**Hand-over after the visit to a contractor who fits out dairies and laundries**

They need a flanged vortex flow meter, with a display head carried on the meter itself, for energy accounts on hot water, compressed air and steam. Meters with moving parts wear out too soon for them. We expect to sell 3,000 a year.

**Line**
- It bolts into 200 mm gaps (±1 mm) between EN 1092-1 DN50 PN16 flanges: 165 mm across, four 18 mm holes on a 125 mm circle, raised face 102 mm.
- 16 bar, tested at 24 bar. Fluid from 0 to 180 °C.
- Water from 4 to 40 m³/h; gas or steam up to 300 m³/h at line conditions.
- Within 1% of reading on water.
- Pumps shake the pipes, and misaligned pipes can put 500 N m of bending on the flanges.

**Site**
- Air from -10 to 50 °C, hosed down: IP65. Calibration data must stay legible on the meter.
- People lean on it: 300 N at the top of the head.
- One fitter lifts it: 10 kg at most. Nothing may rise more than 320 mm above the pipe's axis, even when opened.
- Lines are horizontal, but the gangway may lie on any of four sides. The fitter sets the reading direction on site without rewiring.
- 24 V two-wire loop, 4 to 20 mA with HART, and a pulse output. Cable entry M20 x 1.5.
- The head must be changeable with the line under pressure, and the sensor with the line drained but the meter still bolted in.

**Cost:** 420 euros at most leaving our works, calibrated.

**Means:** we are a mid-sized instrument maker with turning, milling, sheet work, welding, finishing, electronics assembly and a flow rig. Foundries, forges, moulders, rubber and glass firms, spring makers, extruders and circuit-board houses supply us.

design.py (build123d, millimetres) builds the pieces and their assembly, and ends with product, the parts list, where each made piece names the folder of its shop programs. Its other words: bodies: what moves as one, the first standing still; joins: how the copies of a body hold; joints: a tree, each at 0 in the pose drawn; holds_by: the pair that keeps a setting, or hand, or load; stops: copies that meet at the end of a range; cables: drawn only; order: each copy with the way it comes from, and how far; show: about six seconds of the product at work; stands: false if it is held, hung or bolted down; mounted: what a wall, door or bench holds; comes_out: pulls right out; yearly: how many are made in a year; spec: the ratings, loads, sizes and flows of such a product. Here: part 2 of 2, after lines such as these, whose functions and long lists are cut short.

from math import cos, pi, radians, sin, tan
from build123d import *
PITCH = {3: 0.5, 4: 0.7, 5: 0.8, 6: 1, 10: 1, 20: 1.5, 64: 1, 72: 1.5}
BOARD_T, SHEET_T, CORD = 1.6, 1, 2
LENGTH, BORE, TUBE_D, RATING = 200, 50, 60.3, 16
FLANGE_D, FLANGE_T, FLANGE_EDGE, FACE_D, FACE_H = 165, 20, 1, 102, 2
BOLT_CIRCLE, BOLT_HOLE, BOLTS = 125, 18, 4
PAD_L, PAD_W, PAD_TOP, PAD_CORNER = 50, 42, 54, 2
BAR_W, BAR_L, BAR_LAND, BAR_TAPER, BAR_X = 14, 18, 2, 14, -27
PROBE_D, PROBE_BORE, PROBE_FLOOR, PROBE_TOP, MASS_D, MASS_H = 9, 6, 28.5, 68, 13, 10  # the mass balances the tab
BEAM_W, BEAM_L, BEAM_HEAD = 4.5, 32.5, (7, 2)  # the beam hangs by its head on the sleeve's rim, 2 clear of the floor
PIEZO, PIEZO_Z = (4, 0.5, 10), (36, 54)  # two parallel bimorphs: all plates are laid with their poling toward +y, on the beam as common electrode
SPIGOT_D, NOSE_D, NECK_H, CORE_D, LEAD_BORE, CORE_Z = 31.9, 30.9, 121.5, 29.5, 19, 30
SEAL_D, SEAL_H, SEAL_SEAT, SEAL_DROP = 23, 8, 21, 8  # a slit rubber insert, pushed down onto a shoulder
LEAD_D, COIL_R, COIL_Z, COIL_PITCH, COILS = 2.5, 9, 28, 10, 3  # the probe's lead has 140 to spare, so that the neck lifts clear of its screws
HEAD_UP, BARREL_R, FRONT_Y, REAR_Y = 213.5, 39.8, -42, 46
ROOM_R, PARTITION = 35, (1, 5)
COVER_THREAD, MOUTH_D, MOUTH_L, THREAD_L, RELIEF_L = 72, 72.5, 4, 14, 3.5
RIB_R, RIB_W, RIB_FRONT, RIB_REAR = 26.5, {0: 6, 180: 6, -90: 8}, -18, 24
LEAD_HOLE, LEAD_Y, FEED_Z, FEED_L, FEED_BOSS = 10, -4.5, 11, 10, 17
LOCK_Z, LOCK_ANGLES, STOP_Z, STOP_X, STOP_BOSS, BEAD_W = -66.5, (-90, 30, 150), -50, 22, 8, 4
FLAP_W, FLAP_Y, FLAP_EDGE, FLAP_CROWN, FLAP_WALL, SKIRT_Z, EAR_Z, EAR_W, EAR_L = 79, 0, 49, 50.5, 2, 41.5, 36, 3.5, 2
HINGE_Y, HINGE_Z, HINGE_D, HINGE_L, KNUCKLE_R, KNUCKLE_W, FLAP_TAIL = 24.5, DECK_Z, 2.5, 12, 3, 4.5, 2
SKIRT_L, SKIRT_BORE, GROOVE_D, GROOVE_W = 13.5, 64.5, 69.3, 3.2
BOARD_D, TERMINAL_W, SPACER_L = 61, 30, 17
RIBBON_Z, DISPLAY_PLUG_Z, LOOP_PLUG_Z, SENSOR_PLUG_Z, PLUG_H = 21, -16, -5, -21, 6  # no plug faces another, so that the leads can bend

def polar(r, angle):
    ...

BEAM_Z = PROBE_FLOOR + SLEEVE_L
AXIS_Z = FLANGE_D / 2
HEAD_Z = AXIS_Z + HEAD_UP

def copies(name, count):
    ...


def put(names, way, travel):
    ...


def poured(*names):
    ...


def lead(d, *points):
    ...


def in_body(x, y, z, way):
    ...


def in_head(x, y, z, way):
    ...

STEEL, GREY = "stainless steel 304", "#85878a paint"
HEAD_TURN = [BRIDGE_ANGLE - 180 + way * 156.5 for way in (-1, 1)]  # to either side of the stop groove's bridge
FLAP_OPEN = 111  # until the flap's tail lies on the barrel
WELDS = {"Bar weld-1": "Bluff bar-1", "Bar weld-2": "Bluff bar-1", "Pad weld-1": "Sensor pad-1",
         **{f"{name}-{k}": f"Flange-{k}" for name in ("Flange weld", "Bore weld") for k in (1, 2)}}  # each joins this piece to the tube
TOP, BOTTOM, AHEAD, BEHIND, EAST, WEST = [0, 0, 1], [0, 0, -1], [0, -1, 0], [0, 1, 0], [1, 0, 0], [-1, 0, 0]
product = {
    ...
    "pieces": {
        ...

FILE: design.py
        "Jam screw": {"bought": "ISO4762 M5x10", "material": STEEL, "finish": "blackened steel"},
        "Earth screw": {"bought": "ISO4762 M4x8", "material": STEEL, "finish": "blackened steel"},
    },

    "bodies": {
        "body": ["Flow tube-1"],
        "head": [*[f"{name}-1" for name in ("Housing", "Stop screw", "Feed-through", "Terminal board", "Pulse fuse", "Main board", "Display board", "LCD", "Faceplate",
                                            "Cable gland", "Blanking plug")],
                 *[copy for name in ("Board screw", "Spacer", "Display screw", "Earth clamp", "Earth screw", "Jam screw", "Hinge pin", "Hinge O-ring") for copy in copies(name, 2)],
                 *copies("Collar screw", 3), *copies("Data plate", 3), *copies("Plate screw", 6)],
        "flap": ["Flap-1"],
        "front cover": ["Front cover-1", "Window O-ring-1", "Window-1", "Window cushion-1", "Retaining ring-1", "Cover O-ring-1"],
        "rear cover": ["Rear cover-1", "Cover O-ring-2"],
    },
    "joins": [  # the pad's pilot is also seal-welded inside the bore, so that its saddle stays dry; the piezos' glue is silver-filled
        *[[name, "Flow tube-1", "weld"] for name in ("Bluff bar-1", "Sensor pad-1", "Flange-1", "Flange-2", *WELDS)],
        *[[weld, name, "weld"] for weld, name in WELDS.items()],
        *[[name, "Strain beam-1", "glue"] for name in (*copies("Piezo", 4), "Potting-1")],
        *[[name, "Probe shell-1", "glue"] for name in ("Insulating sleeve-1", "Potting-1")],
        ["Lead seal-1", "Neck-1", "press"], ["LCD-1", "Display board-1", "solder"], ["Pulse fuse-1", "Terminal board-1", "solder"],
        *[[name, "Housing-1", "press"] for name in copies("Hinge pin", 2)],
    ],
    "joints": [  # the collar screws are slackened before the head turns, and a jam screw is run in before its cover does; they stay set here
        {"name": "swivel", "type": "hinge", "on": "body", "moves": "head", "at": [0, 0, HEAD_Z], "axis": TOP, "range": HEAD_TURN, "holds_by": ["Collar screw-1", "Neck-1"]},
        {"name": "flap", "type": "hinge", "on": "head", "moves": "flap", "at": [0, HINGE_Y, HEAD_Z + HINGE_Z], "axis": WEST, "range": [0, FLAP_OPEN], "holds_by": ["Hinge O-ring-1", "Flap-1"]},
        *[{"name": name, "type": "screw", "on": "head", "moves": name, "at": [0, 0, HEAD_Z], "axis": way, "pitch": PITCH[COVER_THREAD],
           "range": [0, 360 * SKIRT_L / PITCH[COVER_THREAD]], "comes_out": True, "holds_by": [jam, f"{name.capitalize()}-1"]}
          for name, way, jam in zip(("front cover", "rear cover"), (AHEAD, BEHIND), copies("Jam screw", 2))],
    ],
    "stops": [*[{"joint": "swivel", "at": angle, "between": ["Stop screw-1", "Neck-1"]} for angle in HEAD_TURN],
              *[{"joint": "flap", "at": angle, "between": ["Flap-1", "Housing-1"]} for angle in (0, FLAP_OPEN)]],
    "order": [
        {"put": ["Flow tube-1"]}, put("Bluff bar-1", TOP, 65), poured(*copies("Bar weld", 2)), put("Sensor pad-1", TOP, 30), poured("Pad weld-1"),
        put("Flange-1", WEST, 30), put("Flange-2", EAST, 30), poured(*copies("Flange weld", 2)), poured(*copies("Bore weld", 2)), put("Breather-1", BEHIND, 10),
        {"group": "beam", "steps": [{"put": ["Strain beam-1"]}, put(["Piezo-1", "Piezo-3"], AHEAD, 10), put(["Piezo-2", "Piezo-4"], BEHIND, 10)]},
        {"group": "probe", "steps": [{"put": ["Probe shell-1"]}, put("Insulating sleeve-1", TOP, 45), put("@beam", TOP, 45), poured("Potting-1")]},
        put("Probe gasket-1", TOP, 20), put("@probe", TOP, 55), put(copies("Lock washer", 4), TOP, 35), put(copies("Probe screw", 4), TOP, 35),
        put("Foot O-ring-1", TOP, 20), put("Neck-1", TOP, 20), put(copies("Foot washer", 4), TOP, 60), put(copies("Foot screw", 4), TOP, 60), put("Lead seal-1", TOP, 20),
        put("Neck O-ring-1", TOP, 10), put("Housing-1", TOP, 40), put("Stop screw-1", EAST, 15),
        *[put(name, [*polar(1, angle), 0], 15) for name, angle in zip(copies("Collar screw", 3), LOCK_ANGLES)],
        {"group": "terminals", "steps": [{"put": ["Terminal board-1"]}, put("Pulse fuse-1", BEHIND, 10)]},
        put("Feed-through-1", BEHIND, 50), put("@terminals", BEHIND, 30), put(copies("Board screw", 2), BEHIND, 35),
        put("Earth clamp-2", BEHIND, 30), put("Earth screw-2", BEHIND, 35), put("Earth clamp-1", AHEAD, 40), put("Earth screw-1", AHEAD, 45),
        put("Main board-1", AHEAD, 30), put(copies("Spacer", 2), AHEAD, 35),
        {"group": "display", "steps": [{"put": ["Display board-1"]}, put("LCD-1", AHEAD, 10)]},
        put("@display", AHEAD, 15), put("Faceplate-1", AHEAD, 15), put(copies("Display screw", 2), AHEAD, 20),
        put("Jam screw-1", AHEAD, 20), put("Jam screw-2", BEHIND, 20),
        {"group": "front", "steps": [{"put": ["Front cover-1"]}, put("Window O-ring-1", BEHIND, 40), put("Window-1", BEHIND, 40),
                                     put("Window cushion-1", BEHIND, 35), put("Retaining ring-1", BEHIND, 35), put("Cover O-ring-1", BEHIND, 20)]},
        {"group": "rear", "steps": [{"put": ["Rear cover-1"]}, put("Cover O-ring-2", AHEAD, 20)]},
        put("@front", AHEAD, 30), put("@rear", BEHIND, 20),
        *[step for k, way in enumerate((EAST, WEST, TOP)) for step in (put(f"Data plate-{k + 1}", way, 20), put(copies("Plate screw", 6)[2 * k:2 * k + 2], way, 20))],
        put("Flap-1", TOP, 20), put(copies("Hinge O-ring", 2), TOP, 10), put("Hinge pin-1", EAST, 15), put("Hinge pin-2", WEST, 15),
        put("Cable gland-1", EAST, 15), put("Blanking plug-1", WEST, 15),
    ],
    "cables": [
        # the outer faces of each piezo pair go to one core of the probe's lead, and the beam to the third; the lead is etched to bond to the potting
        *[lead(0.3, in_body(0, side * (SHEET_T / 2 + PIEZO[1]), z, [0, side, 1]), *[in_body(x, side * 1.7, up, TOP) for up in (z + 4, BEAM_Z)],
               in_body(x, 0, PROBE_TOP, TOP)) for z, x in zip(PIEZO_Z, (0.7, -0.7)) for side in (-1, 1)],
        lead(0.3, in_body(0, 0, BEAM_Z + BEAM_HEAD[1], TOP), in_body(0, 0, PROBE_TOP, TOP)),
        # it is coiled in the neck; the leads in the head have loops, so that it can turn and each board is plugged in outside it
        lead(LEAD_D, in_body(0, 0, PROBE_TOP, TOP),
             *[in_body(*polar(COIL_R, 90 * k), PAD_TOP + COIL_Z + k * COIL_PITCH / 4, [*polar(2 * pi * COIL_R, 90 * k + 90), COIL_PITCH]) for k in range(4 * COILS + 1)],
             *[in_body(0, 0, PAD_TOP + NECK_H - SEAL_DROP - drop, TOP) for drop in (3 * SEAL_H, 0)], in_head(0, LEAD_Y, -ROOM_R, TOP), in_head(-17, LEAD_Y, -18, TOP),
             in_head(-13, LEAD_Y, -5, EAST), in_head(-7, LEAD_Y, -13, BOTTOM), in_head(0, RIB_FRONT + PLUG_H, SENSOR_PLUG_Z, AHEAD)),
        lead(2.8, in_head(0, RIB_REAR - PLUG_H, LOOP_PLUG_Z, AHEAD), in_head(18, 12, 3, TOP), in_head(0, PARTITION[1] + 4, FEED_Z, AHEAD),
             in_head(0, PARTITION[1] - FEED_L, FEED_Z, AHEAD), in_head(18, -8, 3, BOTTOM), in_head(0, RIB_FRONT + PLUG_H, LOOP_PLUG_Z, AHEAD)),
        lead(3, in_head(0, RIB_FRONT - BOARD_T - PLUG_H, RIBBON_Z, AHEAD), in_head(-15, RIB_FRONT - BOARD_T - SPACER_L / 2, 2, BOTTOM),
             in_head(0, RIB_FRONT - BOARD_T - SPACER_L + PLUG_H, DISPLAY_PLUG_Z, AHEAD)),
    ],
    "spec": {
        "size": [LENGTH, FLANGE_D, HEAD_Z + FLAP_CROWN], "grams": 8500, "volts": 24, "watts": 0.5, "ip": 65,
        "mates": [["Flange-1", f"PCD {BOLT_CIRCLE}"], ["Flange-2", f"PCD {BOLT_CIRCLE}"], ["Housing-1", "M20x1.5"]],
        "flows": [{"of": "water", "bar": RATING, "in": [2 - LENGTH / 2, 0, AXIS_Z], "out": [LENGTH / 2 - 2, 0, AXIS_Z], "bore": (BORE - BAR_W) / 2 - 2}],
        "loads": [{"in": "Flow tube-1", "bar": RATING}, {"on": "Housing-1", "newtons": 300, "way": BEHIND, "at": [0, 0, HEAD_Z + BARREL_R]},
                  {"joint": "swivel", "newton_metres": 10}, {"joint": "flap", "newtons": 100}],  # a hand leans on the head, or forces a stop
    },
    "show": [{"light": True, "seconds": 1.5}, {"move": {"swivel": 180}, "seconds": 1.5}, {"move": {"swivel": 0}, "seconds": 1.5},
             {"move": {"flap": 100}, "seconds": 1}, {"move": {"flap": 0}, "seconds": 1}],
    "stands": False, "mounted": copies("Flange", 2),
}
